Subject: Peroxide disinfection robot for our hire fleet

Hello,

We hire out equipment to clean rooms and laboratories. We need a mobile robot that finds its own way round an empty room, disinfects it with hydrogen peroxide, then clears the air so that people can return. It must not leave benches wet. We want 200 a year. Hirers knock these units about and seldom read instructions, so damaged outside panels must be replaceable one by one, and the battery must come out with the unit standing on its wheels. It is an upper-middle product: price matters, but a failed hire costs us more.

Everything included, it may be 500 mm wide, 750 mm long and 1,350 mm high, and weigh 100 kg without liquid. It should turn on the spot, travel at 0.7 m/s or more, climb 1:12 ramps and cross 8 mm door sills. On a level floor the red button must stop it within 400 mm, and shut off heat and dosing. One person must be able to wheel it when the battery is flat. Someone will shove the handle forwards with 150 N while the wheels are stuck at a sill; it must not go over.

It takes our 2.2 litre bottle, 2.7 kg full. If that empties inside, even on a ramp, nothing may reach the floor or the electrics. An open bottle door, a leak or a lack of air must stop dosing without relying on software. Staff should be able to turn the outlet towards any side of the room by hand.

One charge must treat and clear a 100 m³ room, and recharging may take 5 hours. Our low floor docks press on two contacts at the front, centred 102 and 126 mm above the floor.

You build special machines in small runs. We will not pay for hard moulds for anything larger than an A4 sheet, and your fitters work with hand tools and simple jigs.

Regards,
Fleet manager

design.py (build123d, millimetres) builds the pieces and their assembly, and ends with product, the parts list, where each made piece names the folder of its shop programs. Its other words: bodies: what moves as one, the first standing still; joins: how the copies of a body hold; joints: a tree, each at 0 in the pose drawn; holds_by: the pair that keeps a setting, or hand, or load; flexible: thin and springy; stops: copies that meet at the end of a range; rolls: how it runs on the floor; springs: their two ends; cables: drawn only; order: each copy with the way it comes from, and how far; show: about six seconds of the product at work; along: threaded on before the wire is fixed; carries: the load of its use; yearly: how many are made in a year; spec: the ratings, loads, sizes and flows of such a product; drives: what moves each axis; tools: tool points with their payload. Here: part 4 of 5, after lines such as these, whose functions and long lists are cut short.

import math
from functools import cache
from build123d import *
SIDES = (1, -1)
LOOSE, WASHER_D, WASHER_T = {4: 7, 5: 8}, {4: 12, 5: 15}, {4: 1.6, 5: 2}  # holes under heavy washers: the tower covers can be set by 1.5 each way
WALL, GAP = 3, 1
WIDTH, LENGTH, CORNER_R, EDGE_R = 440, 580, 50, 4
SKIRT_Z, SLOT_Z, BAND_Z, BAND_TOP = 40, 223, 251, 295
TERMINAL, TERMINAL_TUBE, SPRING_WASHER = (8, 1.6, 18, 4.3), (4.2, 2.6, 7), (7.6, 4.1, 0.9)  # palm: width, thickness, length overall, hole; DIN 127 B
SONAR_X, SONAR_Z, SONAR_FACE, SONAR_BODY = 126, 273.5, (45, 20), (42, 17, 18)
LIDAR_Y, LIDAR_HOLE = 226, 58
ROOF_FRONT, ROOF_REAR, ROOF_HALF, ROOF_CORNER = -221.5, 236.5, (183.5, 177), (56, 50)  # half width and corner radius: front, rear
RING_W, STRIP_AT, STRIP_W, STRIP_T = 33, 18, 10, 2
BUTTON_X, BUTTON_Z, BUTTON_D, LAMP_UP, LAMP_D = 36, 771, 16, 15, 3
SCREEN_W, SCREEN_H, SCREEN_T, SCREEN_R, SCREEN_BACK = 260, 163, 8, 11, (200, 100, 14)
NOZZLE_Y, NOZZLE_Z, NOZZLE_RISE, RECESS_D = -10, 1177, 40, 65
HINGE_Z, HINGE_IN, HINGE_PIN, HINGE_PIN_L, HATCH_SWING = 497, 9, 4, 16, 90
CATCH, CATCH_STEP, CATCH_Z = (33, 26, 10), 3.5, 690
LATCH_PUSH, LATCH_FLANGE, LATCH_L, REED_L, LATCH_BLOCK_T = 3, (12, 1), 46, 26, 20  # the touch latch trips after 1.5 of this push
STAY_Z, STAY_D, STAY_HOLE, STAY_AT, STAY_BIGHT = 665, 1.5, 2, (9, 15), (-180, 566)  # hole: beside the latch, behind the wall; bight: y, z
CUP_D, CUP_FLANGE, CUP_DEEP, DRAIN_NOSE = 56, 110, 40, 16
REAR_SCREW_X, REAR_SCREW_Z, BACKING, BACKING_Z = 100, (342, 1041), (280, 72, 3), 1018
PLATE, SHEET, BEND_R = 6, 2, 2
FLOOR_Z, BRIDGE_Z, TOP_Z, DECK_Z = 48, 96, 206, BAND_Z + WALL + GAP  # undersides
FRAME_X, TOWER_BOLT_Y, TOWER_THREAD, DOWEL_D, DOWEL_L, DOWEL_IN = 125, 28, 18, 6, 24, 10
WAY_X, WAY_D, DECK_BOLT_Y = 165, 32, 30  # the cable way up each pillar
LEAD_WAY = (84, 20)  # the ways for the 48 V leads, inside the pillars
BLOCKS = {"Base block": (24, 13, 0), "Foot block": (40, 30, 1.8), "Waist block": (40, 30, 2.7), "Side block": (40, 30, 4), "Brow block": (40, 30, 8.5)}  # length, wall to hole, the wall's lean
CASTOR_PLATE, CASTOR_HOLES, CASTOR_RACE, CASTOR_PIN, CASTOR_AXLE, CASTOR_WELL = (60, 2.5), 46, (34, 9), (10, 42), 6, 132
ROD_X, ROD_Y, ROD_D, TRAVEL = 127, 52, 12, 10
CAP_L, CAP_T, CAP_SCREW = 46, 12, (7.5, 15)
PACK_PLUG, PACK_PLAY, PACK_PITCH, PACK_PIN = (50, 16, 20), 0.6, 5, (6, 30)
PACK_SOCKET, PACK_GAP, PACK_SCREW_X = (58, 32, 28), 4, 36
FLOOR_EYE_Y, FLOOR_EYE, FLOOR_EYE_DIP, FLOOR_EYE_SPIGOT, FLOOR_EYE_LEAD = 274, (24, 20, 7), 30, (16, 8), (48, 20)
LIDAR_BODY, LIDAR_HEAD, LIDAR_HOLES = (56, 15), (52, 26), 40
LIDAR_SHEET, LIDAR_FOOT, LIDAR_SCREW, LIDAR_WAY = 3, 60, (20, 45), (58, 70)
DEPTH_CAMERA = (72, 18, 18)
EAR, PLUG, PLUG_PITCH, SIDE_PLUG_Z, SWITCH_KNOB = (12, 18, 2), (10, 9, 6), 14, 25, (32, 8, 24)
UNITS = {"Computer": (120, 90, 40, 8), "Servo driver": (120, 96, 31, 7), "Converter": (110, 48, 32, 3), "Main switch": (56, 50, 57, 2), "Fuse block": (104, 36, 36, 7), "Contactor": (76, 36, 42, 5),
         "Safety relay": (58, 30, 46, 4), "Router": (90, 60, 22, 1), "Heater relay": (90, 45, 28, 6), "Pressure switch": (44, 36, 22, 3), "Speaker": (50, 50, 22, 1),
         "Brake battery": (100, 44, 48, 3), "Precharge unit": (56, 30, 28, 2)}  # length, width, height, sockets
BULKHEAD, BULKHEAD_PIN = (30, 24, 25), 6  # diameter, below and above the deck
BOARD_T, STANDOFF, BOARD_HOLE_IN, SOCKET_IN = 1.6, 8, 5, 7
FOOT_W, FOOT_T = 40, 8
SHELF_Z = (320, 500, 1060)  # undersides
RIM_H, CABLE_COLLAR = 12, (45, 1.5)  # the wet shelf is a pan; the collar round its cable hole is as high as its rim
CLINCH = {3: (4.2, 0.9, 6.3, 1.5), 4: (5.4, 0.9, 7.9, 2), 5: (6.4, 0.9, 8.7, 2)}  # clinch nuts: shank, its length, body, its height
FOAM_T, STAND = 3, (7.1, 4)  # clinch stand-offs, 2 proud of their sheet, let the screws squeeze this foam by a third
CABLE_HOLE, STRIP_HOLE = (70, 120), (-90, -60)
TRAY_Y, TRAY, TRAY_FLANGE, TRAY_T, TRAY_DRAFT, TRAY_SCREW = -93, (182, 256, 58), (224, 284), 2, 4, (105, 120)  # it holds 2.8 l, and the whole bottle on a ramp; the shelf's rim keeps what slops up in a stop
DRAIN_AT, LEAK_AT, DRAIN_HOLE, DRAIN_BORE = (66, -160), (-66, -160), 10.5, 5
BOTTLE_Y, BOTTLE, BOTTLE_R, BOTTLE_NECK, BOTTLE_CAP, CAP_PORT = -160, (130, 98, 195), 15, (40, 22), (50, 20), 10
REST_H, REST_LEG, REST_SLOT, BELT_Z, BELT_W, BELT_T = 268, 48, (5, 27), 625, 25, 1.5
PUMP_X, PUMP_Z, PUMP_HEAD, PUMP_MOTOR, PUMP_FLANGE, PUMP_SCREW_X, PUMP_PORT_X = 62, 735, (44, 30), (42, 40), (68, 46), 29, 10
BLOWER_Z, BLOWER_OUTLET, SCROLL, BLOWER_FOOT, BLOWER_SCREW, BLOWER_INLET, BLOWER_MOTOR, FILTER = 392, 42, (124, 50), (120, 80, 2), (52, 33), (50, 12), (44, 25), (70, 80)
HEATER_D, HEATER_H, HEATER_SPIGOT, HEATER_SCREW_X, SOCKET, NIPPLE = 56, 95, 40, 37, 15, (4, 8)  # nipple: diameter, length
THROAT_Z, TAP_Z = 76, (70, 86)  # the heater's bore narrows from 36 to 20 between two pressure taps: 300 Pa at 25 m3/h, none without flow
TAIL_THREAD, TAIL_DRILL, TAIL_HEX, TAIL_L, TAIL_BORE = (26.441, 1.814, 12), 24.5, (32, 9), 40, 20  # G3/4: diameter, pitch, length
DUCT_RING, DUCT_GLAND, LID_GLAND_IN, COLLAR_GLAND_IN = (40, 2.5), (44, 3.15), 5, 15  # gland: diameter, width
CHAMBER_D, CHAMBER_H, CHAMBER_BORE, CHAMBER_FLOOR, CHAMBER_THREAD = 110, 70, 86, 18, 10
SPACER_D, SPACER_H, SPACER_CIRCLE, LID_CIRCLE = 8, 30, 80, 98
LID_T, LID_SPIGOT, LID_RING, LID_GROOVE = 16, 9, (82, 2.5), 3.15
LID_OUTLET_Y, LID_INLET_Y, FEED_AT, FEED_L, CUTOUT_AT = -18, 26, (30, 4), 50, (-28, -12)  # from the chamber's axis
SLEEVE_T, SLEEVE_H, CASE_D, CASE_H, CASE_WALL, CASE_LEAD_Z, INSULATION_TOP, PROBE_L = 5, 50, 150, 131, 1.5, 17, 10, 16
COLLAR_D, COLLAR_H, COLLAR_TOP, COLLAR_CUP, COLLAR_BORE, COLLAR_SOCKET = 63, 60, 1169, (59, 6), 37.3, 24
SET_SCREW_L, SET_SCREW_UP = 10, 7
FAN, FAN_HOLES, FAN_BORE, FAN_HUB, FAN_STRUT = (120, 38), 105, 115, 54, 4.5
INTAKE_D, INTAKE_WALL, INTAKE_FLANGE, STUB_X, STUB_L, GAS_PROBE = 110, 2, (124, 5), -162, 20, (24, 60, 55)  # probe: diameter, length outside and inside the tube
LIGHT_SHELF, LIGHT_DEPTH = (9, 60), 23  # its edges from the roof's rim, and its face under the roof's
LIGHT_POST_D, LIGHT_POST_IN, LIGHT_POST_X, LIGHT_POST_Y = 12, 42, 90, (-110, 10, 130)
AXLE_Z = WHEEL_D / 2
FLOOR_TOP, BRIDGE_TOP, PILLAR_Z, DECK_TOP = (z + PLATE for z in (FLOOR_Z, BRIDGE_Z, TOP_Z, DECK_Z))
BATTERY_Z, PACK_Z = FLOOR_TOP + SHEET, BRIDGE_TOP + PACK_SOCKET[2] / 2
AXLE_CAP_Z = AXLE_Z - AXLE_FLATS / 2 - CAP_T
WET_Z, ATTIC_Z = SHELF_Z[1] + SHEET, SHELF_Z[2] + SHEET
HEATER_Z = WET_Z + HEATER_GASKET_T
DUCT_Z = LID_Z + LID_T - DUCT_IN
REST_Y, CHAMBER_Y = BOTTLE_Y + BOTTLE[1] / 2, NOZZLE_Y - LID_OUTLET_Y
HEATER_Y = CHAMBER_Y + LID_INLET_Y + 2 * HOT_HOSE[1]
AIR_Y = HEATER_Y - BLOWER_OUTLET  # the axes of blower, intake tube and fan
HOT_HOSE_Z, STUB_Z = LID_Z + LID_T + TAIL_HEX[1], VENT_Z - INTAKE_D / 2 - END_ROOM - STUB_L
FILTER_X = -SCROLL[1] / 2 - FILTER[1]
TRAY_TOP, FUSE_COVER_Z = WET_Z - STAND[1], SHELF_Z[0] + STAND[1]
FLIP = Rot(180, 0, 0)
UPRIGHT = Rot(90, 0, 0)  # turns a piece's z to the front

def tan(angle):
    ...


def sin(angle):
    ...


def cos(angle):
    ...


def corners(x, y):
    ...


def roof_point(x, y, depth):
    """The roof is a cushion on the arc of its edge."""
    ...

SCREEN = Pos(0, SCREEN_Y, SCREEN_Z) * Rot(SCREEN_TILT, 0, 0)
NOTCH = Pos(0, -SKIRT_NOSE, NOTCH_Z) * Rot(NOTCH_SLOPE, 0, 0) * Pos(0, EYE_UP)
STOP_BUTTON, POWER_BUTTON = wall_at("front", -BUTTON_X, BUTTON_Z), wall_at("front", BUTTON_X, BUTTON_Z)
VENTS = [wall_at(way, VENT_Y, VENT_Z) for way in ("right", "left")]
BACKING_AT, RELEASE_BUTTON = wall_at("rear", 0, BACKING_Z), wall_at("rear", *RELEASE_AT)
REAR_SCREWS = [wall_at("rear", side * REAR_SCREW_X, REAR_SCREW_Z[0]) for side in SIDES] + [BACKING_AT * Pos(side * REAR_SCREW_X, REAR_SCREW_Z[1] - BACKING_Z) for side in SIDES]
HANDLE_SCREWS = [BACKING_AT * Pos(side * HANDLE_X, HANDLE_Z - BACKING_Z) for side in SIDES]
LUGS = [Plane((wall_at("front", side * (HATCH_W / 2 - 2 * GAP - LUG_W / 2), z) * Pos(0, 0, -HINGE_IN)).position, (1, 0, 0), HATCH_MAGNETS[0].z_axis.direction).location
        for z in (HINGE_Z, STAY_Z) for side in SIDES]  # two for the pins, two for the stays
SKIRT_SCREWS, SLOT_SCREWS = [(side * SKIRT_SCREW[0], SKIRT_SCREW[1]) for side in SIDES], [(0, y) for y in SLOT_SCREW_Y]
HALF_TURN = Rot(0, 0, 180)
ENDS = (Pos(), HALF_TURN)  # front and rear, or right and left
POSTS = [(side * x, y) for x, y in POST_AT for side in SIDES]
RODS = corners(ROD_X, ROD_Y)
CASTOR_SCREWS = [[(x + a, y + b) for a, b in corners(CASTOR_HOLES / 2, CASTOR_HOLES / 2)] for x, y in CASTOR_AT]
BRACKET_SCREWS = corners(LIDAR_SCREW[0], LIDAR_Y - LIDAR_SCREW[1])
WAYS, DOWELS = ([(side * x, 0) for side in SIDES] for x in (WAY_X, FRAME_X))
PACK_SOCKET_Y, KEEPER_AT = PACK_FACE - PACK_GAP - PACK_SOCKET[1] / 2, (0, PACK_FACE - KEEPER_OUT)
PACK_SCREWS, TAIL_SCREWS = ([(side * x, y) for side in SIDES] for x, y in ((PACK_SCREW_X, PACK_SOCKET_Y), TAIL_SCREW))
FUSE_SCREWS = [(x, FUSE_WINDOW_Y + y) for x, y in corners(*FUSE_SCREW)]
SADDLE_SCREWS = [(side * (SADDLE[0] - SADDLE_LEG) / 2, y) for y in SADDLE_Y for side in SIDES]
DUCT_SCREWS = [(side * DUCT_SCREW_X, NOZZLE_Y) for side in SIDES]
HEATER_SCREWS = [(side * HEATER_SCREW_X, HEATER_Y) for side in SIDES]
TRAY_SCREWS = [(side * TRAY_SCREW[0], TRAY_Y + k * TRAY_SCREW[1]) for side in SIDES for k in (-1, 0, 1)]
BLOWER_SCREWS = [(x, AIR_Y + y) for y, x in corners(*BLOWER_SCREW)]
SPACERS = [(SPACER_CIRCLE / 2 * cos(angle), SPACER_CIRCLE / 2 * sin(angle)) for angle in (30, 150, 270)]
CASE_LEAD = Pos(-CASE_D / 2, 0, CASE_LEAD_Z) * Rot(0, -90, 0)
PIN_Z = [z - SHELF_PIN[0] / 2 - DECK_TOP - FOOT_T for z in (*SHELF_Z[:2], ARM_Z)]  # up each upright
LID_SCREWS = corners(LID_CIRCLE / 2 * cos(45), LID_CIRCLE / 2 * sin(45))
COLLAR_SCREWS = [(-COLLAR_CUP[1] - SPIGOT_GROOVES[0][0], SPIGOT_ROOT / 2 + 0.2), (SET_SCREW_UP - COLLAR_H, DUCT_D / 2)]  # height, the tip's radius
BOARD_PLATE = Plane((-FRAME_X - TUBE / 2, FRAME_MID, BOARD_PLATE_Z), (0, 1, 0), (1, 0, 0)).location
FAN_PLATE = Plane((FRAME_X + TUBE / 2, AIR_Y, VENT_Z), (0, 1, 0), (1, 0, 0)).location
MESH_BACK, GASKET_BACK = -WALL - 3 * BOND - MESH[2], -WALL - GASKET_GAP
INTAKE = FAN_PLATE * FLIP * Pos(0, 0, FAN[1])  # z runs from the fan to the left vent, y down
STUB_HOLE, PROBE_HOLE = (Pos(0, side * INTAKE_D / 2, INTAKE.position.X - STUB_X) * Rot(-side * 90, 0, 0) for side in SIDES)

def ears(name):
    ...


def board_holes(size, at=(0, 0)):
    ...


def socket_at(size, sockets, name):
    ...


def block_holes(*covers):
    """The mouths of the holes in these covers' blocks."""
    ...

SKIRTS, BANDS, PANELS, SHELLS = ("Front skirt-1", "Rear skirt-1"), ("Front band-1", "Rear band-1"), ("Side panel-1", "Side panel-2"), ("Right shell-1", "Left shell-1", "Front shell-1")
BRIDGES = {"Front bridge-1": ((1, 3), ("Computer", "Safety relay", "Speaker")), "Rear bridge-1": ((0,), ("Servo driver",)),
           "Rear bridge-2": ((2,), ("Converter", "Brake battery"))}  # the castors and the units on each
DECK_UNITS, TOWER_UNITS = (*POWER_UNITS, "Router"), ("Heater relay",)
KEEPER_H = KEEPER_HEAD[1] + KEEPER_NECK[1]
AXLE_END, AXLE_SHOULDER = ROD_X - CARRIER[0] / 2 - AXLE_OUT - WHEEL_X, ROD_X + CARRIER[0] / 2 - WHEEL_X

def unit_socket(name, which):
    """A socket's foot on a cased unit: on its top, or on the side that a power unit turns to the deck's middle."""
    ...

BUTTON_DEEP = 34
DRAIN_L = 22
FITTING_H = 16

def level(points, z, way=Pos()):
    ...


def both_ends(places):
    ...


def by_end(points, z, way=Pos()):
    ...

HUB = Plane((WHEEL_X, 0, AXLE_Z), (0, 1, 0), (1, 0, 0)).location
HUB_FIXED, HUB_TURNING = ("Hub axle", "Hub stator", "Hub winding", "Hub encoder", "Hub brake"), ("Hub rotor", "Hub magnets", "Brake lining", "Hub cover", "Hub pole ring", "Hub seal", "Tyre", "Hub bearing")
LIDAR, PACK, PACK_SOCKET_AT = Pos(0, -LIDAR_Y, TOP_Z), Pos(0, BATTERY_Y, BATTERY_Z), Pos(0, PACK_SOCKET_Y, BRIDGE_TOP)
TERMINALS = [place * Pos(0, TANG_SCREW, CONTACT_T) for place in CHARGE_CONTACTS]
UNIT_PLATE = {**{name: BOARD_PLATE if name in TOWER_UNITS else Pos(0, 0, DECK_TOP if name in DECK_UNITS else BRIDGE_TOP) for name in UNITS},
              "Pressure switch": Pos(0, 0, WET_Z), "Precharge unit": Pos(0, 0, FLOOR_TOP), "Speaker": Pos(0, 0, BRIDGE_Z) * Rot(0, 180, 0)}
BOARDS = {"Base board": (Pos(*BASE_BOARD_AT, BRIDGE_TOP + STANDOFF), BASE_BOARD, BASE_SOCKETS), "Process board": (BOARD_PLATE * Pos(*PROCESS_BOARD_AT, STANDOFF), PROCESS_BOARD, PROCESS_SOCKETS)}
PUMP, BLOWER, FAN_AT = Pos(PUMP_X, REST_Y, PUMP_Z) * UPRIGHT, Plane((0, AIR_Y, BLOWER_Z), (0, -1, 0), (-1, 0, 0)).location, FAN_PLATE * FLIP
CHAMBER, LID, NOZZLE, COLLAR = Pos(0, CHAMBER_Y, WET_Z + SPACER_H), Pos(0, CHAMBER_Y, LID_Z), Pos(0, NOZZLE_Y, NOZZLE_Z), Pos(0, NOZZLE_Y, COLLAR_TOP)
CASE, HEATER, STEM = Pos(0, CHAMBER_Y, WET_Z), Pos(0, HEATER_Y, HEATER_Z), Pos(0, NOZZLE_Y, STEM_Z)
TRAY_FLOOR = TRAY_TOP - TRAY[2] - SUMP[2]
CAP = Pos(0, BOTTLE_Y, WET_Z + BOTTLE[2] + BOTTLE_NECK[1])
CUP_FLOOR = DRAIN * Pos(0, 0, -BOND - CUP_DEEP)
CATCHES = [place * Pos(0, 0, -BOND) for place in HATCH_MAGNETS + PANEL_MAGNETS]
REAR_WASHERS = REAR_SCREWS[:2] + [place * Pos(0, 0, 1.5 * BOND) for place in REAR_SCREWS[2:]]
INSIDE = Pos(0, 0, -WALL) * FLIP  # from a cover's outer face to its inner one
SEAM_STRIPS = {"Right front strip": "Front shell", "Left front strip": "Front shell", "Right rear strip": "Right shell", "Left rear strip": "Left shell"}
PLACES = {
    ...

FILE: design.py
    "M4 clinch nut": {"Bottom shelf": level(BLOWER_SCREWS, SHELF_Z[0], FLIP), "Wet shelf": level(HEATER_SCREWS + ears("Pressure switch"), SHELF_Z[1], FLIP),
                      "Top shelf": level(DUCT_SCREWS, SHELF_Z[2], FLIP), "Bottle rest": [PUMP * Pos(side * PUMP_SCREW_X, 0, -SHEET) * FLIP for side in SIDES],
                      "Board plate": [BOARD_PLATE * place for name in TOWER_UNITS for place in level(ears(name), -SHEET, FLIP)]},
    "M5 clinch nut": {shelf: [place * INSIDE * Pos(0, 0, SHEET + behind) for place in places] for shelf, places, behind in (("Bottom shelf", REAR_SCREWS[:2], 0), ("Top shelf", REAR_SCREWS[2:], BACKING[2]))},
    "Drip tray": Pos(0, TRAY_Y, TRAY_TOP - TRAY_T), "Tray gasket": Pos(0, TRAY_Y, SHELF_Z[1] - FOAM_T), "Bottle": Pos(0, BOTTLE_Y, WET_Z), "Bottle cap": CAP,
    "Bottle rest": Pos(0, REST_Y + SHEET, WET_Z) * UPRIGHT, "Bottle strap": Pos(0, BOTTLE_Y, BELT_Z),
    "Drain fitting": Pos(*DRAIN_AT, TRAY_FLOOR), "Leak sensor": Pos(*LEAK_AT, TRAY_FLOOR), "Drain nut": level([DRAIN_AT, LEAK_AT], TRAY_FLOOR - TRAY_T, FLIP),
    "Drain spout": CUP_FLOOR, "Drain plug": CUP_FLOOR * Pos(0, 0, DRAIN_NOSE), "Pump body": PUMP, "Pump rotor": PUMP,
    "Blower housing": BLOWER, "Blower impeller": BLOWER, "Air filter": BLOWER * Pos(0, 0, SCROLL[1] / 2), "Air heater": HEATER, "Heater gasket": Pos(0, HEATER_Y, WET_Z),
    "Air hose": BLOWER * Pos(0, 0, -FILTER_X), "Air hose clip": [BLOWER * Pos(0, 0, STUB_L / 2 - FILTER_X), Pos(STUB_X, AIR_Y, STUB_Z + STUB_L / 2) * Rot(0, 0, 90)],
    "Hose tail": LID * Pos(0, LID_INLET_Y, LID_T), "Hot hose": Pos(0, CHAMBER_Y + LID_INLET_Y, HOT_HOSE_Z),
    "Hot hose clip": [Pos(0, CHAMBER_Y + LID_INLET_Y, HOT_HOSE_Z + TAIL_L / 2), HEATER * Pos(0, 0, HEATER_H + TAIL_L / 2)],
    "Duct": Pos(0, NOZZLE_Y, DUCT_Z), "Duct flange": Pos(0, NOZZLE_Y, ATTIC_Z), "Duct lagging": Pos(0, NOZZLE_Y, WET_Z + CASE_H),
    "Duct O-ring": [COLLAR * Pos(0, 0, COLLAR_GLAND_IN - COLLAR_H), LID * Pos(0, LID_OUTLET_Y, LID_T - LID_GLAND_IN)],
    "Flash chamber": CHAMBER, "Heating sleeve": CHAMBER, "Chamber probe": CHAMBER * FLIP, "Chamber spacer": [CHAMBER * place for place in level(SPACERS, -SPACER_H)],
    "Chamber case": CASE, "Insulation": CASE, "Chamber lid": LID, "Lid O-ring": LID * Pos(0, 0, -LID_SPIGOT / 2),
    "Feed needle": LID * Pos(*FEED_AT, LID_T), "Thermal cutout": CHAMBER * Pos(CUTOUT_AT) * FLIP,
    "Fan frame": FAN_AT, "Fan rotor": FAN_AT, "Catalyst": FAN_PLATE, "Fan flange": INTAKE, "Intake tube": INTAKE, "Vent flange": VENTS[1] * Pos(0, 0, GASKET_BACK - WALL),
    "Intake stub": Pos(STUB_X, AIR_Y, STUB_Z), "Gas probe": INTAKE * PROBE_HOLE * Pos(0, 0, GAP - 0.4),
    "Lead grommet": [CASE * CASE_LEAD * Pos(0, 0, -SHEET), INTAKE * PROBE_HOLE * Pos(0, 0, -SHEET - 0.4), CUP_FLOOR * Pos(0, 0, -SHEET)],
    "Grommet": Pos(*STRIP_HOLE, SHELF_Z[2]), "Loom grommet": [*level([*WAYS, CABLE_HOLE], SHELF_Z[0]), Pos(*CABLE_HOLE, SHELF_Z[1])],
    "Hole plug": level(corners(FRAME_X, TOWER_BOLT_Y), SHELF_Z[0]),  # silicone sealant fills the bottom shelf's three loom grommets round their cables; it is left out
    "M4 washer": {cover: [place * Pos(0, 0, SHEET) for place in block_holes(cover)] for cover in SHELLS}, "M5 washer": REAR_WASHERS,
    "Insert": {**{cover: block_holes(cover) for cover in PANELS + SHELLS}, "roof": level(SADDLE_SCREWS, ATTIC_Z, FLIP)},
    "M3x6 screw": {name: [place * hole for hole in level(board_holes(size), BOARD_T)] for name, (place, size, _) in BOARDS.items()},
    "M3x8 screw": both_ends([LIDAR * place for place in level(corners(LIDAR_HOLES / 2, LIDAR_HOLES / 2), -LIDAR_SHEET, FLIP)]),
    "M4x8 screw": {**{name: [UNIT_PLATE[name] * place for place in level(ears(name), EAR[2])] for name in UNITS}, **by_end(BRACKET_SCREWS, TOP_Z - LIDAR_SHEET, FLIP),
                   "blower": level(BLOWER_SCREWS, SHELF_Z[0] + SHEET + BLOWER_FOOT[2]), "heater": level(HEATER_SCREWS, HEATER_Z + SHEET), "tray": level(TRAY_SCREWS, TRAY_TOP - TRAY_T, FLIP),
                   "fuses": level(FUSE_SCREWS, FUSE_COVER_Z + SHEET), "tail": level(TAIL_SCREWS, BATTERY_Z),
                   "charge": [place * Pos(0, 0, TERMINAL[1] + SPRING_WASHER[2]) for place in TERMINALS],
                   "socket": level(PACK_SCREWS, BRIDGE_TOP + EAR[2]), "pump": [PUMP * Pos(side * PUMP_SCREW_X, 0, SHEET) for side in SIDES], "duct": level(DUCT_SCREWS, ATTIC_Z + SHEET)},
    "M4x8 countersunk screw": {**both_ends(level(SKIRT_SCREWS, SLOT_Z)), "slot": [end * place for end in ENDS for place in level(SLOT_SCREWS, SLOT_Z)]},
    "M4x10 screw": {"roof": level(SADDLE_SCREWS, SHELF_Z[2], FLIP),
                    **{cover: [place * Pos(0, 0, SHEET + WASHER_T[4]) for place in block_holes(cover)] for cover in SHELLS}},
    "M4x12 screw": {**{cover: [place * Pos(0, 0, PLATE) for place in block_holes(cover)] for cover in PANELS}, "keeper": level([KEEPER_AT], FLOOR_TOP + KEEPER_H)},
    "M4x20 screw": {cover: block_holes(cover) for cover in BANDS}, "M4x25 screw": [LID * place for place in level(LID_SCREWS, LID_T)],
    "M4x40 screw": [CHAMBER * place for place in level(SPACERS, -SPACER_H - SHEET, FLIP)],
    "M4x55 screw": [INTAKE * place for place in level(corners(FAN_HOLES / 2, FAN_HOLES / 2), INTAKE_FLANGE[1])],
    "M4x10 set screw": [COLLAR * Pos(0, tip + SET_SCREW_L, z) * Rot(-90, 0, 0) for z, tip in COLLAR_SCREWS],
    "M5x8 screw": {k: level(points, BRIDGE_Z - CASTOR_PLATE[1], FLIP) for k, points in enumerate(CASTOR_SCREWS)},
    "M5x12 screw": [place * Pos(0, 0, WASHER_T[5]) for place in REAR_WASHERS],

    "M6x16 screw": {"rods": level(RODS, FLOOR_Z, FLIP), "top": level(RODS, PILLAR_Z), "handle": [place * INSIDE * Pos(0, 0, BACKING[2]) for place in HANDLE_SCREWS]},
    "M6x20 screw": {"top": level(POSTS, PILLAR_Z), "deck": level(corners(WAY_X, DECK_BOLT_Y), DECK_TOP + SHEET)},  # a clamp holds the top plate down against the springs' 400 N meanwhile
    "M6x25 screw": both_ends([Pos(ROD_X, 0) * place for place in level(corners(*CAP_SCREW), AXLE_CAP_Z, FLIP)]),
    "M6x65 screw": level(POSTS, FLOOR_Z, FLIP), "M8x20 screw": level(corners(FRAME_X, TOWER_BOLT_Y), TOP_Z, FLIP), "M8x30 screw": level(corners(FRAME_X, TOWER_BOLT_Y), DECK_TOP + FOOT_T),
}


def uses(name):
    """(use, place) for each copy of a piece."""
    places = PLACES[name]
    by_use = places if isinstance(places, dict) else {None: places if isinstance(places, list) else [places]}
    return [(use, place) for use, group in by_use.items() for place in group]


def placed(name, piece):
    return [place * piece for _, place in uses(name)]


def copies(name, use=None):
    return [f"{name}-{k + 1}" for k, (its, _) in enumerate(uses(name)) if use in (None, its)]


def place_of(copy):
    name, _, number = copy.rpartition("-")
    return uses(name)[int(number) - 1][1]


# ---------------------------------------------------------------- cables and hoses

def cable(d, colour, *points, start="chassis"):
    """A cable along these corners, bent at a little over three diameters."""
    points = [Vector(point) for point in points]
    ways = [(b - a).normalized() for a, b in zip(points, points[1:])]
    through = [[start, points[0], ways[0]]]
    for corner, before, after in zip(points[1:], ways, ways[1:]):
        back = 3.3 * d * tan(before.get_angle(after) / 2)
        through += [[start if len(through) == 1 else "chassis", corner - before * back, before], [start if len(through) == 1 else "chassis", corner + after * back, after]]
    return {"d": d, "finish": f"{colour} plastic", "through": through + [["chassis", points[-1], ways[-1]]]}


def twin(colour, apart, *points):
    """Two single leads side by side."""
    return [cable(1.4, shade, *[Vector(point) + apart * side for point in points]) for side, shade in zip(SIDES, (colour, "black"))]


def stay(lug, block, side):
    """A wire rope from an eye of the hatch to a latch block, crimped to length with the hatch open."""
    foot, head = (at(block, STAY_AT[0], way * side * CATCH[1] / 2, -WALL - STAY_AT[1]) for way in (-1, 1))
    eye = at(lug, z=WALL + GAP - HINGE_IN)
    return {"d": STAY_D, "finish": "stainless steel", "through": [["hatch", eye, REAR + DOWN], ["hatch", (eye.X, *STAY_BIGHT), REAR + UP], ["chassis", foot, head - foot], ["chassis", head, head - foot]]}


def hop(a, b, z, *via):
    """Straight up or down from a to the level z, across, and straight to b."""
    return [a, *[(x, y, z) for x, y in ((a.X, a.Y), *via, (b.X, b.Y))], b]


def socket(name, which=0):
    if name in BOARDS:
        place, size, sockets = BOARDS[name]
        return (place * Pos(*socket_at(size, sockets, which), BOARD_T)).position
    return at(PLACES[name] * unit_socket(name, which), z=PLUG[2])


def riser(side, which, above=False):
    """One of four entries of the connector on a pillar."""
    x, y = corners(BULKHEAD_PIN, BULKHEAD_PIN)[which]
    return Vector(side * WAY_X + x, y, DECK_TOP + (BULKHEAD[2] if above else -BULKHEAD[1]))


def at(place, x=0, y=0, z=0):
    return (place * Pos(x, y, z)).position


def off_panel(a, lane, z):
    """Out of a socket on the board plate to a lane, and along it to the level z."""
    return [a, (lane, a.Y, a.Z), (lane, a.Y, z)]


def onto(b, z):
    return [(b.X, b.Y, z), b]


def on_deck(*points):
    """Corners at the level of the power units' sockets."""
    return [(x, y, DECK_TOP + SIDE_PLUG_Z) for x, y in points]


def down_way(side, x, y, z, top=DECK_TOP + SIDE_PLUG_Z):
    """Down through the grommets on one side, off their middle by x and y, to the level z."""
    return [(side * (LEAD_WAY[0] + x), side * (LEAD_WAY[1] + y), high) for high in (top, z)]


def sockets_of(*names):
    return [lambda which, name=name: socket(name, which) for name in names]


def power_leads():
    """The 48 V side, in single silicone cores: 7 across is 10 mm2, 5.5 is 6 mm2 and 3.6 is 2.5 mm2."""
    main, fuse, contactor, driver, relay, precharge, safety = sockets_of("Main switch", "Fuse block", "Contactor", "Servo driver", "Heater relay", "Precharge unit", "Safety relay")
    minus, plus = (place.position for place in PLACES["Battery contact"])
    hole_x, hole_y = CABLE_HOLE
    cutout, low, rim = PLACES["Thermal cutout"] * Pos(0, 0, SPACER_H - CASE_LEAD_Z), WET_Z + CASE_LEAD_Z, (CHAMBER_D + SLEEVE_T) / 2

    def on_socket(x):
        return at(PACK_SOCKET_AT, x, -PACK_PITCH, PACK_SOCKET[2])

    def off_terminal(place, out):
        return at(place, TERMINAL[2] - TERMINAL[0] / 2 + out, 0, TERMINAL_TUBE[0] / 2)

    return [
        cable(7, "red", main(1), *on_deck((main(1).X, -150)), *down_way(-1, 1, 8, 183), (-85, -132, 183), (plus.X, -186, 183), (plus.X, -186, plus.Z), plus),
        cable(7, "red", main(0), *on_deck((main(0).X, -160), (-103, -70), (-103, 60), (fuse(0).X, 120)), fuse(0)),
        cable(7, "black", fuse(1), *on_deck((fuse(1).X, 120)), *down_way(-1, -8, 1, 183), (-76, -128, 183), (minus.X, -185, 183), (minus.X, -185, minus.Z), minus),
        *[cable(5.5, "red", fuse(6 - k), *on_deck((fuse(6 - k).X, y), (contactor(k).X, y)), contactor(k)) for k, y in enumerate((170, 162))],
        cable(5.5, "red", contactor(3), *on_deck((contactor(3).X, 170), (87, 135)), *down_way(1, 3, 0, 135), *onto(precharge(1), 135)),
        cable(5.5, "red", *hop(precharge(0), driver(1), 160, (101, -25), (101, 130))),
        cable(5.5, "black", fuse(3), *on_deck((fuse(3).X, 95), (81, 95)), *down_way(1, -3, 3, 166), *onto(driver(0), 166)),
        cable(5, "red", fuse(2), *on_deck((fuse(2).X, 120)), (-66, 80, 295), *down_way(-1, 4, -6, 172, 295), (-100, 100, 172), (-140, 150, 172), *onto(socket("Converter", 1), 172)),  # two cores
        cable(4, "yellow", contactor(4), *on_deck((contactor(4).X, 120)), *down_way(1, 9, 0, 176), (93, -110, 176), *onto(safety(2), 176)),  # four cores: coil and mirror contact
        cable(5.5, "red", contactor(2), *on_deck((hole_x - 4, hole_y + 5)), (hole_x - 4, hole_y + 5, 640), (hole_x - 4, 154, 720), (hole_x - 4, 154, relay(5).Z), relay(5) + RIGHT * 30, relay(5)),
        cable(5.5, "black", fuse(4), *on_deck((fuse(4).X, hole_y - 5), (hole_x + 4, hole_y - 5)), (hole_x + 4, hole_y - 5, 640), (hole_x + 4, 145, 720), (hole_x + 4, 145, relay(4).Z), relay(4) + RIGHT * 30, relay(4)),
        *[cable(3.6, colour, relay(k), (lane, relay(k).Y, relay(k).Z), (lane, 145, 890), (lane, 145, 720), *[(x, HEATER_Y + HEATER_D / 4, high) for x, high in ((lane, 640), (lane, z), (-HEATER_D / 2 * cos(30), z))])
          for k, colour, lane, z in ((2, "red", -62, 570), (3, "black", -55, 580))],
        cable(3.6, "red", relay(0), (-90, relay(0).Y, relay(0).Z), (-90, CHAMBER_Y - 3.8, 890), (-90, CHAMBER_Y - 3.8, low), (-55, CHAMBER_Y - 3.8, low), at(cutout, -FITTING_H / 2)),
        cable(3.6, "red", at(cutout, 0, FITTING_H / 2), *onto(at(CHAMBER, -rim * cos(45), -rim * sin(45)), low)),
        cable(3.6, "black", relay(1), (-90, relay(1).Y, relay(1).Z), (-90, CHAMBER_Y + 3.8, 883), (-90, CHAMBER_Y + 3.8, low), *onto(at(CHAMBER, -rim, 3.8), low)),
        *[cable(3.6, colour, off_terminal(place, 0), *hop(off_terminal(place, 15), on_socket(side * 22), 158, (side * 29, -180))) for place, side, colour in zip(TERMINALS, SIDES, ("red", "black"))],
        cable(3, "blue", *hop(on_socket(-10), socket("Base board", "battery"), 143, (-30, -170))),  # CAN
    ]


def harness():
    pad, lidar_x, lidar_z = 89, LIDAR_BODY[0] / 2, PILLAR_Z + 2.2
    eye, lens, display = at(PLACES["Depth camera"], 22, 0, -DEPTH_CAMERA[2]), at(PLACES["Dock camera"], z=-SONAR_BODY[2]), -SCREEN_T - SCREEN_BACK[2]
    sonars = [[at(place, x, 0, -SONAR_BODY[2]) for x in (-8, 8)] for _, place in uses("Sonar")]
    pump_in, pump_out = (at(PUMP, side * PUMP_PORT_X, PUMP_HEAD[1], PUMP_HEAD[1] / 2) for side in (-1, 1))
    stop, power, lamp, reed = at(STOP_BUTTON, z=-BUTTON_DEEP), at(POWER_BUTTON, z=-BUTTON_DEEP), at(PLACES["Status lamp"], z=-WALL - 2), at(PLACES["Reed switch"], z=-REED_L)
    release = at(RELEASE_BUTTON, z=-BUTTON_DEEP)
    motor, probe, gas = at(BLOWER, 0, BLOWER_MOTOR[0] / 2, -(SCROLL[1] + BLOWER_MOTOR[1]) / 2), at(CASE, -2.5, 0, CASE_LEAD_Z), at(PLACES["Gas probe"], z=GAS_PROBE[1])
    strip = [roof_point(inset - sum(ROOF_HALF) / 2, STRIP_HOLE[1], LIGHT_DEPTH - up) for inset, up in ((LIGHT_SHELF[1], 8), (LIGHT_POST_IN, 8), (STRIP_AT + STRIP_W / 2, STRIP_T))]
    drain, leak, spout = (at(PLACES[name], z=-DRAIN_L) for name in ("Drain fitting", "Leak sensor", "Drain spout"))
    board, base, computer, driver, flow = sockets_of("Process board", "Base board", "Computer", "Servo driver", "Pressure switch")
    converter, reserve, safety = sockets_of("Converter", "Brake battery", "Safety relay")
    return power_leads() + [
        cable(6, "orange", *hop(converter(0), base("supply"), 189, (-105, 90), (-105, -100))),
        cable(3, "orange", *hop(converter(2), reserve(2), 170)),  # keeps the brake battery charged
        cable(3, "orange", *hop(reserve(1), riser(-1, 2), 180, (-159, 100))),  # to the release button and back
        cable(3, "orange", release, at(RELEASE_BUTTON, z=-BUTTON_DEEP - 11), (-156, 202, 900), (-156, 202, 350), *onto(riser(-1, 2, True), 350)),
        cable(3, "orange", *hop(reserve(0), driver(6), 202, (-107, -132), (107, -132), (107, 210))),  # to both brakes' terminals
        cable(3, "blue", *hop(base("driver"), driver(4), 190, (-30, -195), (107, -100), (107, 180))),
        cable(5.5, "yellow", *hop(safety(3), driver(5), 183, (107, -95), (107, 195))),  # the driver's logic supply, both STO channels, their feedback and the brakes' supply
        cable(5.5, "yellow", *hop(base("relay"), safety(1), 174)),
        cable(4, "orange", *hop(base("computer"), computer(0), 164, (-60, -172), (30, -172))),
        cable(6, "black", at(HUB, z=AXLE_END), (pad, 0, AXLE_Z), (pad, 20, 110), (pad + 3, 70, 130), (pad + 3, 100, 174), (pad + 5, 145, 174), *onto(driver(2), 174), start="right carrier"),
        cable(6, "black", at(HALF_TURN * HUB, z=AXLE_END), (-pad, 0, AXLE_Z), (-pad, -20, 110), (-pad - 7, -65, 130), (-pad - 7, -95, 196), (-pad - 7, -134, 196), (107, -134, 196), (107, 165, 196),
              *onto(driver(3), 196), start="left carrier"),
        cable(6, "orange", *hop(base("tower"), riser(-1, 3), 174)),
        cable(4.5, "grey", *hop(base("button"), riser(-1, 1), 180, (-150, -70))),
        cable(3, "yellow", *hop(safety(0), riser(-1, 0), 196, (-118, -150), (-146, -70), (-146, -30))),
        cable(3, "green", *hop(base("sonar"), riser(1, 2), 150, (-80, -132), (150, -132))[:-2], (150, -95, 185), (148, -30, 185), *onto(riser(1, 2), 185)),
        cable(3, "green", *[(0, -FLOOR_EYE_Y, z) for z in (BAND_Z + WALL, 266)], (-8, -180, 266), (-70, -100, 274), *down_way(-1, 9, 7, 135, 274), (-85, -60, 135), (-85, -160, 135), *onto(base("front floor"), 135)),
        cable(3, "green", *[(0, FLOOR_EYE_Y, z) for z in (BAND_Z + WALL, 270)], (14, 245, 270), (14, 180, 274), (-98, 10, 274), *down_way(-1, 10, -1, 160, 274), (-104, -60, 160), (-99, -150, 160), *onto(base("rear floor"), 160)),
        *[cable(4, "blue", (lidar_x, side * LIDAR_Y, lidar_z), (60, side * (LIDAR_Y - 5), lidar_z), (60, side * 100, lidar_z), (62, side * 54, lidar_z), *down_way(1, x, y, z, 236), (LEAD_WAY[0] + x, -110, z),
                *onto(computer(k), z)) for side, x, y, z, k in ((-1, -3, -9, 169, 3), (1, -10, 0, 169, 1))],
        cable(3, "black", eye, bend := eye - NOTCH.z_axis.direction * 14, (66, bend.Y, 172), *onto(computer(2), 172)),
        cable(5, "blue", *hop(computer(4), riser(1, 3), 194, (152, -70))),
        cable(4, "blue", *hop(computer(5), riser(1, 1), 184, (162, -80))),
        cable(3, "black", *hop(computer(6), riser(1, 0), 174, (165, -105), (181, -35))),
        cable(3, "black", lens, (0, -225, lens.Z), (90, -90, 305), (190, -30, 305), *onto(riser(1, 0, True), 305)),
        cable(4, "blue", *hop(socket("Router"), riser(1, 1, True), 311)),
        cable(3, "green", sonars[0][1], (sonars[0][1].X, -235, SONAR_Z), (152, -175, 299), (144, -30, 299), *onto(riser(1, 2, True), 299)),
        *[cable(3, "green", a, (a.X, y, SONAR_Z), (b.X, y, SONAR_Z), b) for a, b, y in ((sonars[0][0], sonars[1][1], -245), (sonars[2][0], sonars[3][1], 245))],
        cable(3, "green", sonars[1][0], (sonars[1][0].X, -235, SONAR_Z), (-186, -180, SONAR_Z), (-186, 190, SONAR_Z), (sonars[2][1].X, 235, SONAR_Z), sonars[2][1]),
        cable(5, "blue", at(SCREEN, z=display), at(SCREEN, z=display - 110), (80, -120, 860), (157, -60, 700), *onto(riser(1, 3, True), 560)),
        cable(3, "yellow", stop, at(STOP_BUTTON, z=-70), (-155, -185, stop.Z), (-155, -185, 420), (-142, -30, 370), *onto(riser(-1, 0, True), 370)),
        cable(4.5, "grey", power, at(POWER_BUTTON, z=-80), (-162, -178, power.Z), (-162, -178, 440), *onto(riser(-1, 1, True), 390)),  # four cores: button and lamp
        *twin("red", RIGHT, lamp, at(POWER_BUTTON, 0, LAMP_UP, -BUTTON_DEEP - 9), at(POWER_BUTTON, 0, 4, -BUTTON_DEEP - 9), at(POWER_BUTTON, 0, 4, -BUTTON_DEEP)),
        cable(6, "orange", *off_panel(board("supply"), -100, 800), (-171, -60, 700), *onto(riser(-1, 3, True), 600)),
        *twin("grey", (RIGHT + REAR + UP) * 0.7, *off_panel(board("hatch"), -86, 790), (reed.X, -205, 790), (reed.X, -205, reed.Z), reed),
        cable(3, "grey", *off_panel(board("level"), -78, 782), *onto(at(CAP, -CAP_PORT, 0, CAP_PORT), 782)),
        cable(4, "black", *off_panel(board("pump"), -92, 775), *onto(at(PUMP, 0, PUMP_MOTOR[0] / 2, -30), 775)),
        cable(4, "black", *off_panel(board("blower"), -105, 700), (-157, board("blower").Y, 600), (-157, board("blower").Y, 431), (motor.X, board("blower").Y, 431), *onto(motor, 431)),
        cable(3, "white", *off_panel(board("probe"), -105, 700), (-105, CHAMBER_Y, 600), (-105, CHAMBER_Y, probe.Z), probe),
        cable(3, "grey", *off_panel(board("leak"), -112, 730), (-163, -22, 600), (-163, -22, 420), *onto(leak, 402)),
        cable(3, "grey", *off_panel(board("flow"), -105, 740), *onto(flow(0), 640)),
        cable(3, "grey", *off_panel(board("gas"), -105, 1052), *onto(gas, 1052)),
        cable(3, "grey", *off_panel(board("heaters"), -97, 905), (-97, 45, 905), *onto(at(PLACES["Heater relay"], -30, -UNITS["Heater relay"][1] / 2, 14), 905)),
        cable(4, "black", board("fan"), (-70, board("fan").Y, board("fan").Z), (0, AIR_Y, board("fan").Z), *onto(at(FAN_PLATE, 0, FAN[0] / 2, -FAN[1] / 2), board("fan").Z)),
        cable(3, "grey", *hop(socket("Speaker"), Vector(110, -100, 160), FLOOR_TOP + WALL, (100, -135)), *onto(computer(7), 160)),
        *twin("red", REAR, *off_panel(board("light"), STRIP_HOLE[0], strip[0].Z), *strip),
        *[cable(4, "white", at(HEATER, -HEATER_D / 2 - NIPPLE[1], 0, z), *onto(flow(k), HEATER_Z + z)) for k, z in zip((2, 1), TAP_Z)],  # pressure lines from before and in the throat
        cable(4, "white", *hop(at(CAP, CAP_PORT, 0, CAP_PORT), pump_in, 782)),  # PTFE suction line
        cable(4, "white", *hop(pump_out, at(PLACES["Feed needle"], z=FITTING_H), 790)),  # PTFE feed line
        cable(10, "white", drain, (drain.X, drain.Y, 380), (-40, drain.Y, 380), (-40, -50, 380), (80, spout.Y, spout.Z), spout),  # silicone drain hose, clipped on both tails
        *map(stay, LUGS[2:], CATCHES, SIDES),
    ]


# ---------------------------------------------------------------- order of assembly and joins

UP, DOWN, FRONT, REAR, RIGHT, LEFT = (Vector(way) for way in ((0, 0, 1), (0, 0, -1), (0, -1, 0), (0, 1, 0), (1, 0, 0), (-1, 0, 0)))


def put(names, way=None, travel=60):
    return {"put": [names] if isinstance(names, str) else names, **({} if way is None else {"from": way, "travel": travel})}


def bring(names, *path):
    return {**put(names), "path": list(path)}


def drive_in(names, travel=20, way=1, side=None):
    """Each copy goes in along its own axis; inside the frame it is first brought in from a side."""
    by_axis = {}
    for copy in names:
        by_axis.setdefault(tuple(round(way * v, 4) for v in place_of(copy).z_axis.direction), []).append(copy)
    return [put(group, list(axis), travel) if side is None else bring(group, Vector(axis) * travel, side * WIDTH) for axis, group in by_axis.items()]


def group(name, steps, *path):
    return [{"group": name, "steps": steps}, bring("@" + name, *path)]


def blocks_of(cover):
    return [copy for kind in BLOCKS for copy in copies(kind, cover)]


def with_blocks(cover):
    return [put(cover), *[put(block, place_of(block).x_axis.direction, 10) for block in blocks_of(cover)], *drive_in(copies("Insert", cover), 10)]


def clinch_nuts(sheet):
    return [copy for d in CLINCH for copy in copies(f"M{d} clinch nut", sheet)]


def with_nuts(sheet, *path):
    return group(sheet.lower(), [put(sheet + "-1"), *drive_in(clinch_nuts(sheet), 10), *drive_in(copies("Clinch standoff", sheet), 10, way=-1)], *path)


def screwed_units(names, side=None):
    return [step for name in names for parts in ([name + "-1"], copies("M4x8 screw", name)) for step in drive_in(parts, 50, side=side)]


def screwed_board(name, side=None):
    return [step for parts in (copies("Standoff", name), [name + "-1"], copies("M3x6 screw", name)) for step in drive_in(parts, 50, side=side)]


def hub_parts(names, k):
    return [copy for name in names for copy in copies(name, k)]


def base_steps():
    steps = [put("Floor plate-1"), put(copies("Guide rod"), UP), *drive_in(copies("M6x16 screw", "rods")), put(copies("Stop ring", "down"), UP, 170),
             put("Tray keeper-1", UP), *drive_in(copies("M4x12 screw", "keeper")), *screwed_units(["Precharge unit"])]
    for k, out in enumerate((RIGHT, LEFT)):
        steps += group(f"wheel unit {k + 1}", [put(copies("Wheel carrier", k)), *drive_in(copies("Bush", k)), put(hub_parts(HUB_FIXED + HUB_TURNING, k), out),
                                               put(copies("Axle cap", k), DOWN, 20), *drive_in(copies("M6x25 screw", k), 30), put(copies("Axle circlip", k), -out, 10)], UP * 220)
    steps += [put(names, UP, 160) for names in (copies("Stop ring", "up"), copies("Spring"), copies("Spring guide"), copies("Post sleeve"))]
    front = [put(["Battery socket-1", *copies("Battery contact")], UP), *drive_in(copies("M4x8 screw", "socket")), *screwed_board("Base board")]
    for k, (bridge, (castors, units)) in enumerate(BRIDGES.items()):
        wheels = [step for castor in castors for step in (put(hub_parts(("Castor mount", "Castor hood", "Castor wheel"), castor), DOWN, 20), *drive_in(copies("M5x8 screw", castor), 9))]
        steps += group(f"bridge {k + 1}", [put(bridge), *wheels, *screwed_units(units), *([] if k else front)], UP * 220)
    neck = [put("Top plate-1"), put(copies("Plate grommet", "top"), UP, 20)]
    for k, end in enumerate(("front", "rear")):
        neck += [*group(f"{end} lidar", [put(copies("Lidar bracket", k)), put(copies("Lidar", k), UP), *drive_in(copies("M3x8 screw", k))], DOWN * 50), *drive_in(copies("M4x8 screw", end))]
    neck += [*drive_in(copies("Skirt standoff")), put(copies("Slot cover"), UP), *drive_in(copies("M4x8 countersunk screw", "slot"))]
    for k, pillar in enumerate(copies("Pillar")):
        neck += group(f"pillar {k + 1}", [put(pillar), *drive_in(copies("Dowel")[k::2])], UP * 60)
    steps += [put(copies("Post"), UP), *drive_in(copies("M6x65 screw"), 70),
              *group("neck", neck + drive_in(copies("M8x20 screw"), 25), UP * 60), *drive_in(copies("M6x20 screw", "top"), 25), *drive_in(copies("M6x16 screw", "top"))]
    contacts = [put("Contact insulator-1"), put(copies("Charge contact"), FRONT),
                *[step for parts in (copies("Contact pin"), copies("Ring terminal"), copies("Spring washer"), copies("M4x8 screw", "charge")) for step in drive_in(parts)]]
    fittings = {"Front skirt-1": [put("Front skirt top-1", UP), *drive_in(["Camera pocket-1"], way=-1), *drive_in(["Depth camera-1"], way=-1), *group("contacts", contacts, REAR * 30)],
                "Rear skirt-1": [put("Rear skirt top-1", UP)],
                "Front band-1": [*drive_in(["Camera bezel-1"]), *drive_in(["Dock camera-1"], 30)]}
    steps += [put("Deck-1", UP), put(copies("Tower connector") + copies("Plate grommet", "deck"), UP), *drive_in(copies("M6x20 screw", "deck"), 25), *screwed_units(DECK_UNITS),
              put("Switch seal-1", UP, 30)]
    for k, (cover, out) in enumerate(zip(BANDS, (FRONT, REAR))):
        pads = [put(pad, place_of(pad).z_axis.direction + out, 20) for pad in copies("Corner pad", k)]
        sensors = [*drive_in(copies("Sonar", k), 25), put(copies("Floor sensor", k), DOWN, 10)]
        steps += [*group(cover[:-2].lower(), with_blocks(cover) + sensors + pads + fittings.get(cover, []), out * 260), *drive_in(copies("M4x20 screw", cover), 25)]
    pack = [put("Battery tray-1"), put(copies("M4 stud"), DOWN, 20), *[put(copies(name), UP, 160) for name in ("Battery", "Battery pad", "Battery strap")], *drive_in(copies("M4 nut"))]
    steps += [*group("battery", pack, REAR * 460), *drive_in(copies("M4x8 screw", "tail"))]
    for k, (cover, out) in enumerate(zip(SKIRTS, (FRONT, REAR))):
        shoes = [put(shoe, place_of(shoe).x_axis.direction, 10) for shoe in copies("Skirt shoe", k)]
        steps += [*group(cover[:-2].lower(), [put(cover), *shoes, *fittings[cover]], out * 260), *drive_in(copies("M4x8 countersunk screw", k), 10, side=out)]
    for k, (cover, out) in enumerate(zip(PANELS, (RIGHT, LEFT))):
        steps += [*group(f"side panel {k + 1}", with_blocks(cover), out * 60), *drive_in(copies("M4x12 screw", cover))]
    return steps


def tower_steps():
    frame = [put(copies("Frame foot")), put(copies("Upright"), UP), *drive_in(copies("Shelf pin", 0), 35), *with_nuts("Bottom shelf", UP * 800), *drive_in(copies("Shelf pin", 1), 35),
             *with_nuts("Wet shelf", UP * 600), put(["Chamber case-1", "Cable collar-1"], UP, 600), *drive_in(copies("Shelf pin", 2), 35),
             put(copies("Cover arm")[:2], RIGHT, 30), put(copies("Cover arm")[2:], LEFT, 30), *with_nuts("Bottle rest", UP * 600), *with_nuts("Board plate", LEFT * 60), put("Fan plate-1", RIGHT),
             *with_nuts("Top shelf", UP * 60)]
    chamber = [put("Flash chamber-1"), put("Heating sleeve-1", DOWN, 80), *drive_in(["Chamber probe-1", "Thermal cutout-1"]),
               *group("lid", [put("Chamber lid-1"), put("Lid O-ring-1", DOWN, 20), put("Duct O-ring-2", UP, 20), *drive_in(["Hose tail-1"])], UP * 30),
               *drive_in(copies("M4x25 screw"), 30), *drive_in(["Feed needle-1"], 60)]
    tray = [put("Drip tray-1"), *drive_in(["Drain fitting-1", "Leak sensor-1"], 80), *drive_in(copies("Drain nut"), 30)]
    intake = [put("Intake tube-1"), put("Fan flange-1", RIGHT, 20), put("Vent flange-1", LEFT, 20), put("Vent gasket-2", LEFT, 20), put("Intake stub-1", DOWN, 20), put("Lead grommet-2", UP, 20),
              put("Gas probe-1", UP), *group("air hose", [put("Air hose-1"), put("Air hose clip-1", RIGHT, 20), put("Air hose clip-2", UP, 20)], DOWN * 30)]
    return [*group("frame", frame, UP * 80), *drive_in(copies("M8x30 screw"), 100, side=RIGHT), put(copies("Grommet") + copies("Loom grommet") + copies("Hole plug"), UP, 20), put("Lead grommet-1", LEFT, 20),
            put(copies("Chamber spacer"), UP, 140), *group("chamber", chamber, UP * 150, REAR * 300), *drive_in(copies("M4x40 screw"), 45), bring("Insulation-1", UP * 170, REAR * 300),
            put("Fuse gasket-1", UP), put("Fuse cover-1", UP), *drive_in(copies("M4x8 screw", "fuses"), 50, side=REAR),
            bring("Tray gasket-1", DOWN * 10, FRONT * 320), *group("tray", tray, DOWN * 10, FRONT * 320), *drive_in(copies("M4x8 screw", "tray"), side=FRONT),
            bring(["Blower housing-1", "Blower impeller-1"], UP * 2, LEFT * 300), *drive_in(copies("M4x8 screw", "blower")), put("Air filter-1", LEFT, 200),
            bring("Heater gasket-1", UP * 60, REAR * 200), bring("Air heater-1", UP * 60, REAR * 200), *drive_in(copies("M4x8 screw", "heater")), *screwed_units(["Pressure switch"]),
            *group("hot hose", [put("Hot hose-1"), put(copies("Hot hose clip"), DOWN)], UP * 50, REAR * 300),
            put(["Pump body-1", "Pump rotor-1"], FRONT, 140), *drive_in(copies("M4x8 screw", "pump")), *screwed_units(TOWER_UNITS, FRONT), *screwed_board("Process board", FRONT),
            bring("Duct lagging-1", UP * 0.5, LEFT * 240), *group("duct", [put("Duct-1"), put("Duct flange-1", UP, 90)], UP * 500), *drive_in(copies("M4x8 screw", "duct")),
            put("Catalyst-1", RIGHT), bring(["Fan frame-1", "Fan rotor-1"], LEFT * 340), *group("intake", intake, LEFT * 320), put("Vent gasket-1", RIGHT),
            *[step for copy in copies("M4x55 screw") for step in drive_in([copy], 60, side=REAR if place_of(copy).position.Y > AIR_Y else FRONT)],
            bring(["Bottle-1", "Bottle cap-1"], UP * (RIM_H - GAP), FRONT * 200), {**put("Bottle strap-1"), "in_place": "threaded"}]


DOOR_UNITS = list(zip(copies("Latch block") + copies("Catch block"), ["Touch latch-1", "Reed switch-1", *copies("Magnet", "catch")]))


def cover_steps():
    cup = [put("Drain cup-1"), *[step for parts in (["Lead grommet-3"], ["Drain spout-1"], copies("Magnet", "cup") + ["Drain plug-1"]) for step in drive_in(parts, 70)]]
    door = [put("Hatch-1"), *drive_in(copies("Magnet", "hatch"), way=-1), *drive_in(["Hatch yoke-1"], way=-1), *drive_in(copies("Hinge pin"), 25)]
    catches = [step for k, (block, unit) in enumerate(DOOR_UNITS) for step in group(f"catch {k + 1}", [put(block), *drive_in([unit], 50)], REAR * 20)]
    fittings = {"Right shell-1": [put(["Vent mesh-1", "Right rear strip-1"], LEFT, 20), *group("drain cup", cup, LEFT * 20)], "Left shell-1": [put(["Vent mesh-2", "Left rear strip-1"], RIGHT, 20)],
                "Front shell-1": [put("Right front strip-1", LEFT, 20), put("Left front strip-1", RIGHT, 20), *group("hatch", door, REAR * 30), *catches,
                                  *drive_in(["Stop button-1", "Power button-1"], 40), *drive_in(copies("Button nut")[:2], 40), *drive_in(["Status lamp-1"], way=-1),
                                  put("Screen pod-1", FRONT, 30), *drive_in(["Screen-1"], 30)]}
    steps = []
    for cover, out in zip(SHELLS, (RIGHT, LEFT, FRONT)):
        steps += group(cover[:-2].lower(), with_blocks(cover) + fittings[cover], out * 150)
        for parts in (copies("M4 washer", cover), copies("M4x10 screw", cover)):
            steps += drive_in(parts[:2], 25, side=FRONT if out == FRONT else None) + drive_in(parts[2:], 12)
    nozzle = [put("Nozzle-1"), *drive_in(["Nozzle baffle-1"]), *[put(name, DOWN, 40) for name in ("Nozzle stem-1", "Nozzle O-ring-1", "Nozzle collar-1", "Duct O-ring-1")],
              *drive_in(["M4x10 set screw-1"]), put("Collar seal-1", UP)]
    roof = [put("Roof-1"), put("Light ring-1", UP), put(["Lap strip-1", "Rim seal-1", "Roof seat-1"], DOWN, 20), put(["Front saddle-1", "Rear saddle-1"], DOWN, 20),
            *drive_in(copies("Insert", "roof"), 10), *drive_in(copies("Light post")), *group("light", [put("Light shelf-1"), put("LED strip-1", UP, 20)], DOWN * 130)]
    rear = [put("Rear cover-1"), put("Handle-1", REAR), put("Handle plate-1", FRONT), *drive_in(copies("M6x16 screw", "handle")),
            *drive_in(["Release button-1"], 40), *drive_in(["Button nut-3"], 40)]
    return steps + [*group("nozzle", nozzle, UP * 80), *drive_in(["M4x10 set screw-2"]), *group("roof", roof, UP * 160), *drive_in(copies("M4x10 screw", "roof"), 50, side=REAR),
                    *group("rear cover", rear, REAR * 60), *drive_in(copies("M5 washer")), *drive_in(copies("M5x12 screw")),
                    *group("lower panel", [put("Lower panel-1"), *drive_in(copies("Magnet", "panel"), way=-1)], FRONT * 30),
                    *group("round cover", [put("Round cover-1"), *drive_in(copies("Magnet", "cover"), way=-1)], RIGHT * 30)]

def joins():
    def each(how, names, *others):
        """Joins the copies to the others in equal shares, in order."""
        return [[copy, others[k * len(others) // len(names)], how] for k, copy in enumerate(names)]
    # ABS is solvent-welded to ABS, in fixtures that take each cover by its trimmed edges; the PC lap strip takes a clear, solvent-free adhesive.
    # Every screw in metal, the set screws too, goes in with medium thread locker.
    bonded = [("Front skirt top", "Front skirt"), ("Rear skirt top", "Rear skirt"), ("Camera pocket", "Front skirt"), ("Camera pocket", "Front skirt top"),
              ("Depth camera", "Camera pocket"), ("Contact insulator", "Front skirt"), ("Camera bezel", "Front band"), ("Dock camera", "Camera bezel"), ("Screen", "Screen pod"),
              ("Screen pod", "Front shell"), ("Hatch yoke", "Front shell"), ("Status lamp", "Front shell"), ("Drain cup", "Right shell"), ("LED strip", "Light shelf"), ("Vent gasket", "Catalyst"),
              ("Tray gasket", "Wet shelf"), ("Heater gasket", "Wet shelf"), ("Fuse gasket", "Bottom shelf"), ("Switch seal", "Main switch"), *SEAM_STRIPS.items(),
              *[(name, "Lap strip") for name in ("Front saddle", "Rear saddle", "Roof", "Light ring")], ("Rim seal", "Light ring"), ("Roof seat", "Roof"), ("Collar seal", "Nozzle collar"),
              *[(name, "Intake tube") for name in ("Fan flange", "Vent flange", "Intake stub")]]
    return [
        *[[f"{a}-1", f"{b}-1", "glue"] for a, b in bonded], *[[*pair, "glue"] for block, unit in DOOR_UNITS for pair in ((block, "Front shell-1"), (unit, block))],
        *[join for cover in BANDS + PANELS + SHELLS for join in each("glue", blocks_of(cover), cover) + each("press", copies("Insert", cover), *blocks_of(cover))],
        *each("press", copies("Insert", "roof"), "Front saddle-1", "Rear saddle-1"),
        *each("glue", copies("Light post"), "Lap strip-1"), *each("glue", copies("Light post"), "Light shelf-1"), *each("glue", copies("Battery pad"), "Battery-1"),
        *each("glue", copies("Skirt shoe"), *SKIRTS), *each("glue", copies("Floor sensor"), *BANDS), *each("press", copies("Contact pin"), *copies("Charge contact")),
        *each("press", copies("M4 stud"), "Battery tray-1"),
        *each("glue", copies("Sonar"), *BANDS), *each("glue", copies("Corner pad"), *BANDS), *each("glue", copies("Vent mesh"), *SHELLS[:2]),
        *each("glue", copies("Hinge pin"), "Hatch yoke-1"),
        *[join for sheet in ("Bottom shelf", "Wet shelf", "Top shelf", "Bottle rest", "Board plate") for join in each("press", clinch_nuts(sheet) + copies("Clinch standoff", sheet), sheet + "-1")],
        *[join for use, holder in (("hatch", "Hatch-1"), ("panel", "Lower panel-1"), ("cover", "Round cover-1"), ("cup", "Drain cup-1")) for join in each("glue", copies("Magnet", use), holder)],
        *each("magnet", copies("Magnet", "panel"), *copies("Magnet", "catch")), *each("magnet", copies("Magnet", "cover"), *copies("Magnet", "cup")),
        *each("press", copies("Bush"), *copies("Wheel carrier")), *each("press", copies("Dowel"), *2 * copies("Pillar")), *each("press", copies("Shelf pin"), *len(PIN_Z) * copies("Upright")),
        *each("press", copies("Stop ring", "down"), *copies("Guide rod")), *each("press", copies("Stop ring", "up"), *copies("Guide rod")),
        *each("snap", copies("Axle circlip"), *copies("Hub axle")),
        *each("weld", copies("Upright"), *copies("Frame foot")), *each("weld", copies("Upright"), "Fan plate-1", "Board plate-1"),  # TIG
        *[join for shelf in ("Bottom shelf-1", "Wet shelf-1", "Top shelf-1") for join in each("weld", copies("Upright"), shelf)],
        *each("weld", copies("Upright")[::2], "Bottle rest-1"), *each("weld", ["Chamber case-1", "Cable collar-1"], "Wet shelf-1"),
        *each("weld", copies("Cover arm"), *copies("Upright")), ["Duct flange-1", "Duct-1", "weld"],
        ["Heating sleeve-1", "Flash chamber-1", "clamp"], ["Insulation-1", "Wet shelf-1", "rests"], ["Duct lagging-1", "Duct-1", "press"], ["Air filter-1", "Blower housing-1", "clamp"],
        *each("clamp", copies("Air hose clip") + ["Air filter-1", "Intake stub-1"], "Air hose-1"), *each("clamp", copies("Hot hose clip") + ["Hose tail-1", "Air heater-1"], "Hot hose-1"),
        *each("press", ["Nozzle stem-1", "Nozzle baffle-1"], "Nozzle-1"), ["Vent gasket-2", "Vent flange-1", "glue"], ["Gas probe-1", "Lead grommet-2", "press"],
        ["Bottle-1", "Wet shelf-1", "rests"], ["Bottle strap-1", "Bottle-1", "tie"], ["Bottle strap-1", "Bottle rest-1", "tie"], *each("press", ["Drain plug-1", "Lead grommet-3"], "Drain spout-1")]


# ---------------------------------------------------------------- bill of materials

WHITE, GREY, DARK, BLACK, STEEL = "#f1f1f1 plastic", "#8e8f91 plastic", "dark grey plastic", "black plastic", "stainless steel"
MADE = [  # material, finish, pieces
    ("ABS", WHITE, "Front shell", "Right shell", "Left shell", "Rear cover", "Roof", "Screen pod", "Lower panel", "Front saddle", "Rear saddle", "Roof seat", *BLOCKS,
     "Hatch yoke", "Catch block", "Latch block", "Light shelf", "Light post", *SEAM_STRIPS),
    ("ABS", GREY, "Front skirt", "Rear skirt", "Front band", "Rear band", "Side panel", "Intake tube", "Intake stub", "Fan flange", "Vent flange", "Skirt shoe", "Slot cover",
     "Front skirt top", "Rear skirt top", "Camera pocket"),
    ("PC", "#a5e3ea plastic", "Light ring"), ("PC", "clear", "Lap strip"), ("PC", WHITE, "Hatch"), ("HDPE", WHITE, "Drip tray"), ("aluminium 6061-T6", "#dcdcde paint", "Nozzle", "Nozzle baffle"),
    ("PA12", "#f1f1f1 paint", "Round cover"), ("PA12", "#b4b5b7 paint", "Camera bezel"), ("ABS V0", BLACK, "Contact insulator"), ("resin", WHITE, "Drain cup"),
    ("rubber EPDM", "#a0a1a3 plastic", "Corner pad"), ("rubber EPDM", "black rubber", "Stop ring"), ("foam", "black rubber", "Battery pad", "Vent gasket", "Collar seal", "Tray gasket", "Fuse gasket", "Switch seal"),
    ("mild steel S235", "black paint", "Floor plate", "Front bridge", "Rear bridge"), ("mild steel S235", "zinc steel", "Axle cap"),
    ("aluminium 6061-T6", "aluminium", "Top plate", "Deck", "Post", "Post sleeve", "Pillar", "Wheel carrier", "Flash chamber", "Chamber lid", "Nozzle collar", "Nozzle stem"),
    ("aluminium 6063-T6", "aluminium", "Handle"),
    ("stainless steel 304", STEEL, "Battery tray", "Battery strap", "Lidar bracket", "Frame foot", "Upright", "Bottom shelf", "Wet shelf", "Top shelf",
     "Board plate", "Fan plate", "Handle plate", "Bottle rest", "Chamber case", "Chamber spacer", "Spring", "Tray keeper", "Cover arm", "Cable collar", "Fuse cover"),
    ("stainless steel 316", STEEL, "Duct", "Duct flange"), ("brass C260", "nickel", "Charge contact"),
    ("acetal (POM)", DARK, "Spring guide"), ("FR4", "green plastic", *BOARDS)]
BOUGHT = {  # as sold: its pieces with material, finish and grams
    "servo hub motor 6 inch, 48 V 200 W, 5.5 N m, N35SH magnets, with 4096-count encoder and spring-applied brake 4 N m, 24 V, whose economiser gives 30 W for 0.3 s, then 6 W": [
        ("Hub axle", "steel C45", "steel", 100), ("Hub stator", "electrical steel", "dark grey paint", 780), ("Hub winding", "copper", "copper", 340), ("Hub encoder", "FR4", "green plastic", 10),
        ("Hub rotor", "mild steel S235", "#4a4b4d paint", 870), ("Hub magnets", "NdFeB", "nickel", 150), ("Hub cover", "aluminium", "aluminium", 140), ("Hub seal", "rubber FKM", "black rubber", 4),
        ("Hub bearing", "bearing steel 100Cr6", "steel", 39), ("Tyre", "polyurethane", "#38383a plastic", 330), ("Hub brake", "steel", "zinc steel", 190), ("Brake lining", "bakelite", DARK, 5),
        ("Hub pole ring", "bonded ferrite", DARK, 6)],
    "twin-wheel castor 75, plate 60 x 60, ball race, polyurethane treads, 75 kg": [
        ("Castor mount", "stainless steel 304", STEEL, 130), ("Castor hood", "aluminium", DARK, 140), ("Castor wheel", "polyurethane", "#2c2c2e plastic", 80)],
    "peristaltic pump, 3 rollers, 1 to 20 g/min, on a NEMA 17 stepper motor 24 V 0.8 A": [("Pump body", "aluminium", BLACK, 360), ("Pump rotor", "stainless steel 316", STEEL, 40)],
    "centrifugal blower 25 m3/h at 1.6 kPa with brushless motor 24 V 36 W, speed input, tacho and lip-sealed outlet": [("Blower housing", "PP", DARK, 420), ("Blower impeller", "PP", WHITE, 70)],
    "high-pressure axial fan 120 x 120 x 38, 115 m3/h at 380 Pa, with potted brushless motor 24 V 48 W": [("Fan frame", "PBT-GF30", BLACK, 260), ("Fan rotor", "PBT-GF30", DARK, 124)],
    "bottle 2.2 l with handle, vented suction cap, dry-break coupling and plug-in level switch": [("Bottle", "HDPE", WHITE, 180), ("Bottle cap", "HDPE", "blue plastic", 35)],
    "ground stainless shaft 12 h6 x 158, tapped M6 at both ends": [("Guide rod", "stainless steel 420", STEEL, 132)],
    "flanged plain bush 12 x 14 x 15, flange 20, PTFE lined steel": [("Bush", "steel", "steel", 5.5)],
    "lithium-ion battery pack 48 V 40 Ah with protection, thermistor, CAN, switched 15 A charge port and blind-mate plug": [("Battery", "steel", "blue paint", 11000)],
    "floating blind-mate battery socket 60 V 75 A, with 20 A charge poles and signal poles": [("Battery socket", "PBT-GF30 V0", BLACK, 56), ("Battery contact", "brass", "silver", 7)],
    "sealed battery main switch 60 V 100 A, lockable": [("Main switch", "PBT-GF30 V0", "#c8202c plastic", 170)],
    "fanless navigation computer 24 V 25 W, with inertial sensor": [("Computer", "aluminium", "dark grey paint", 620)],
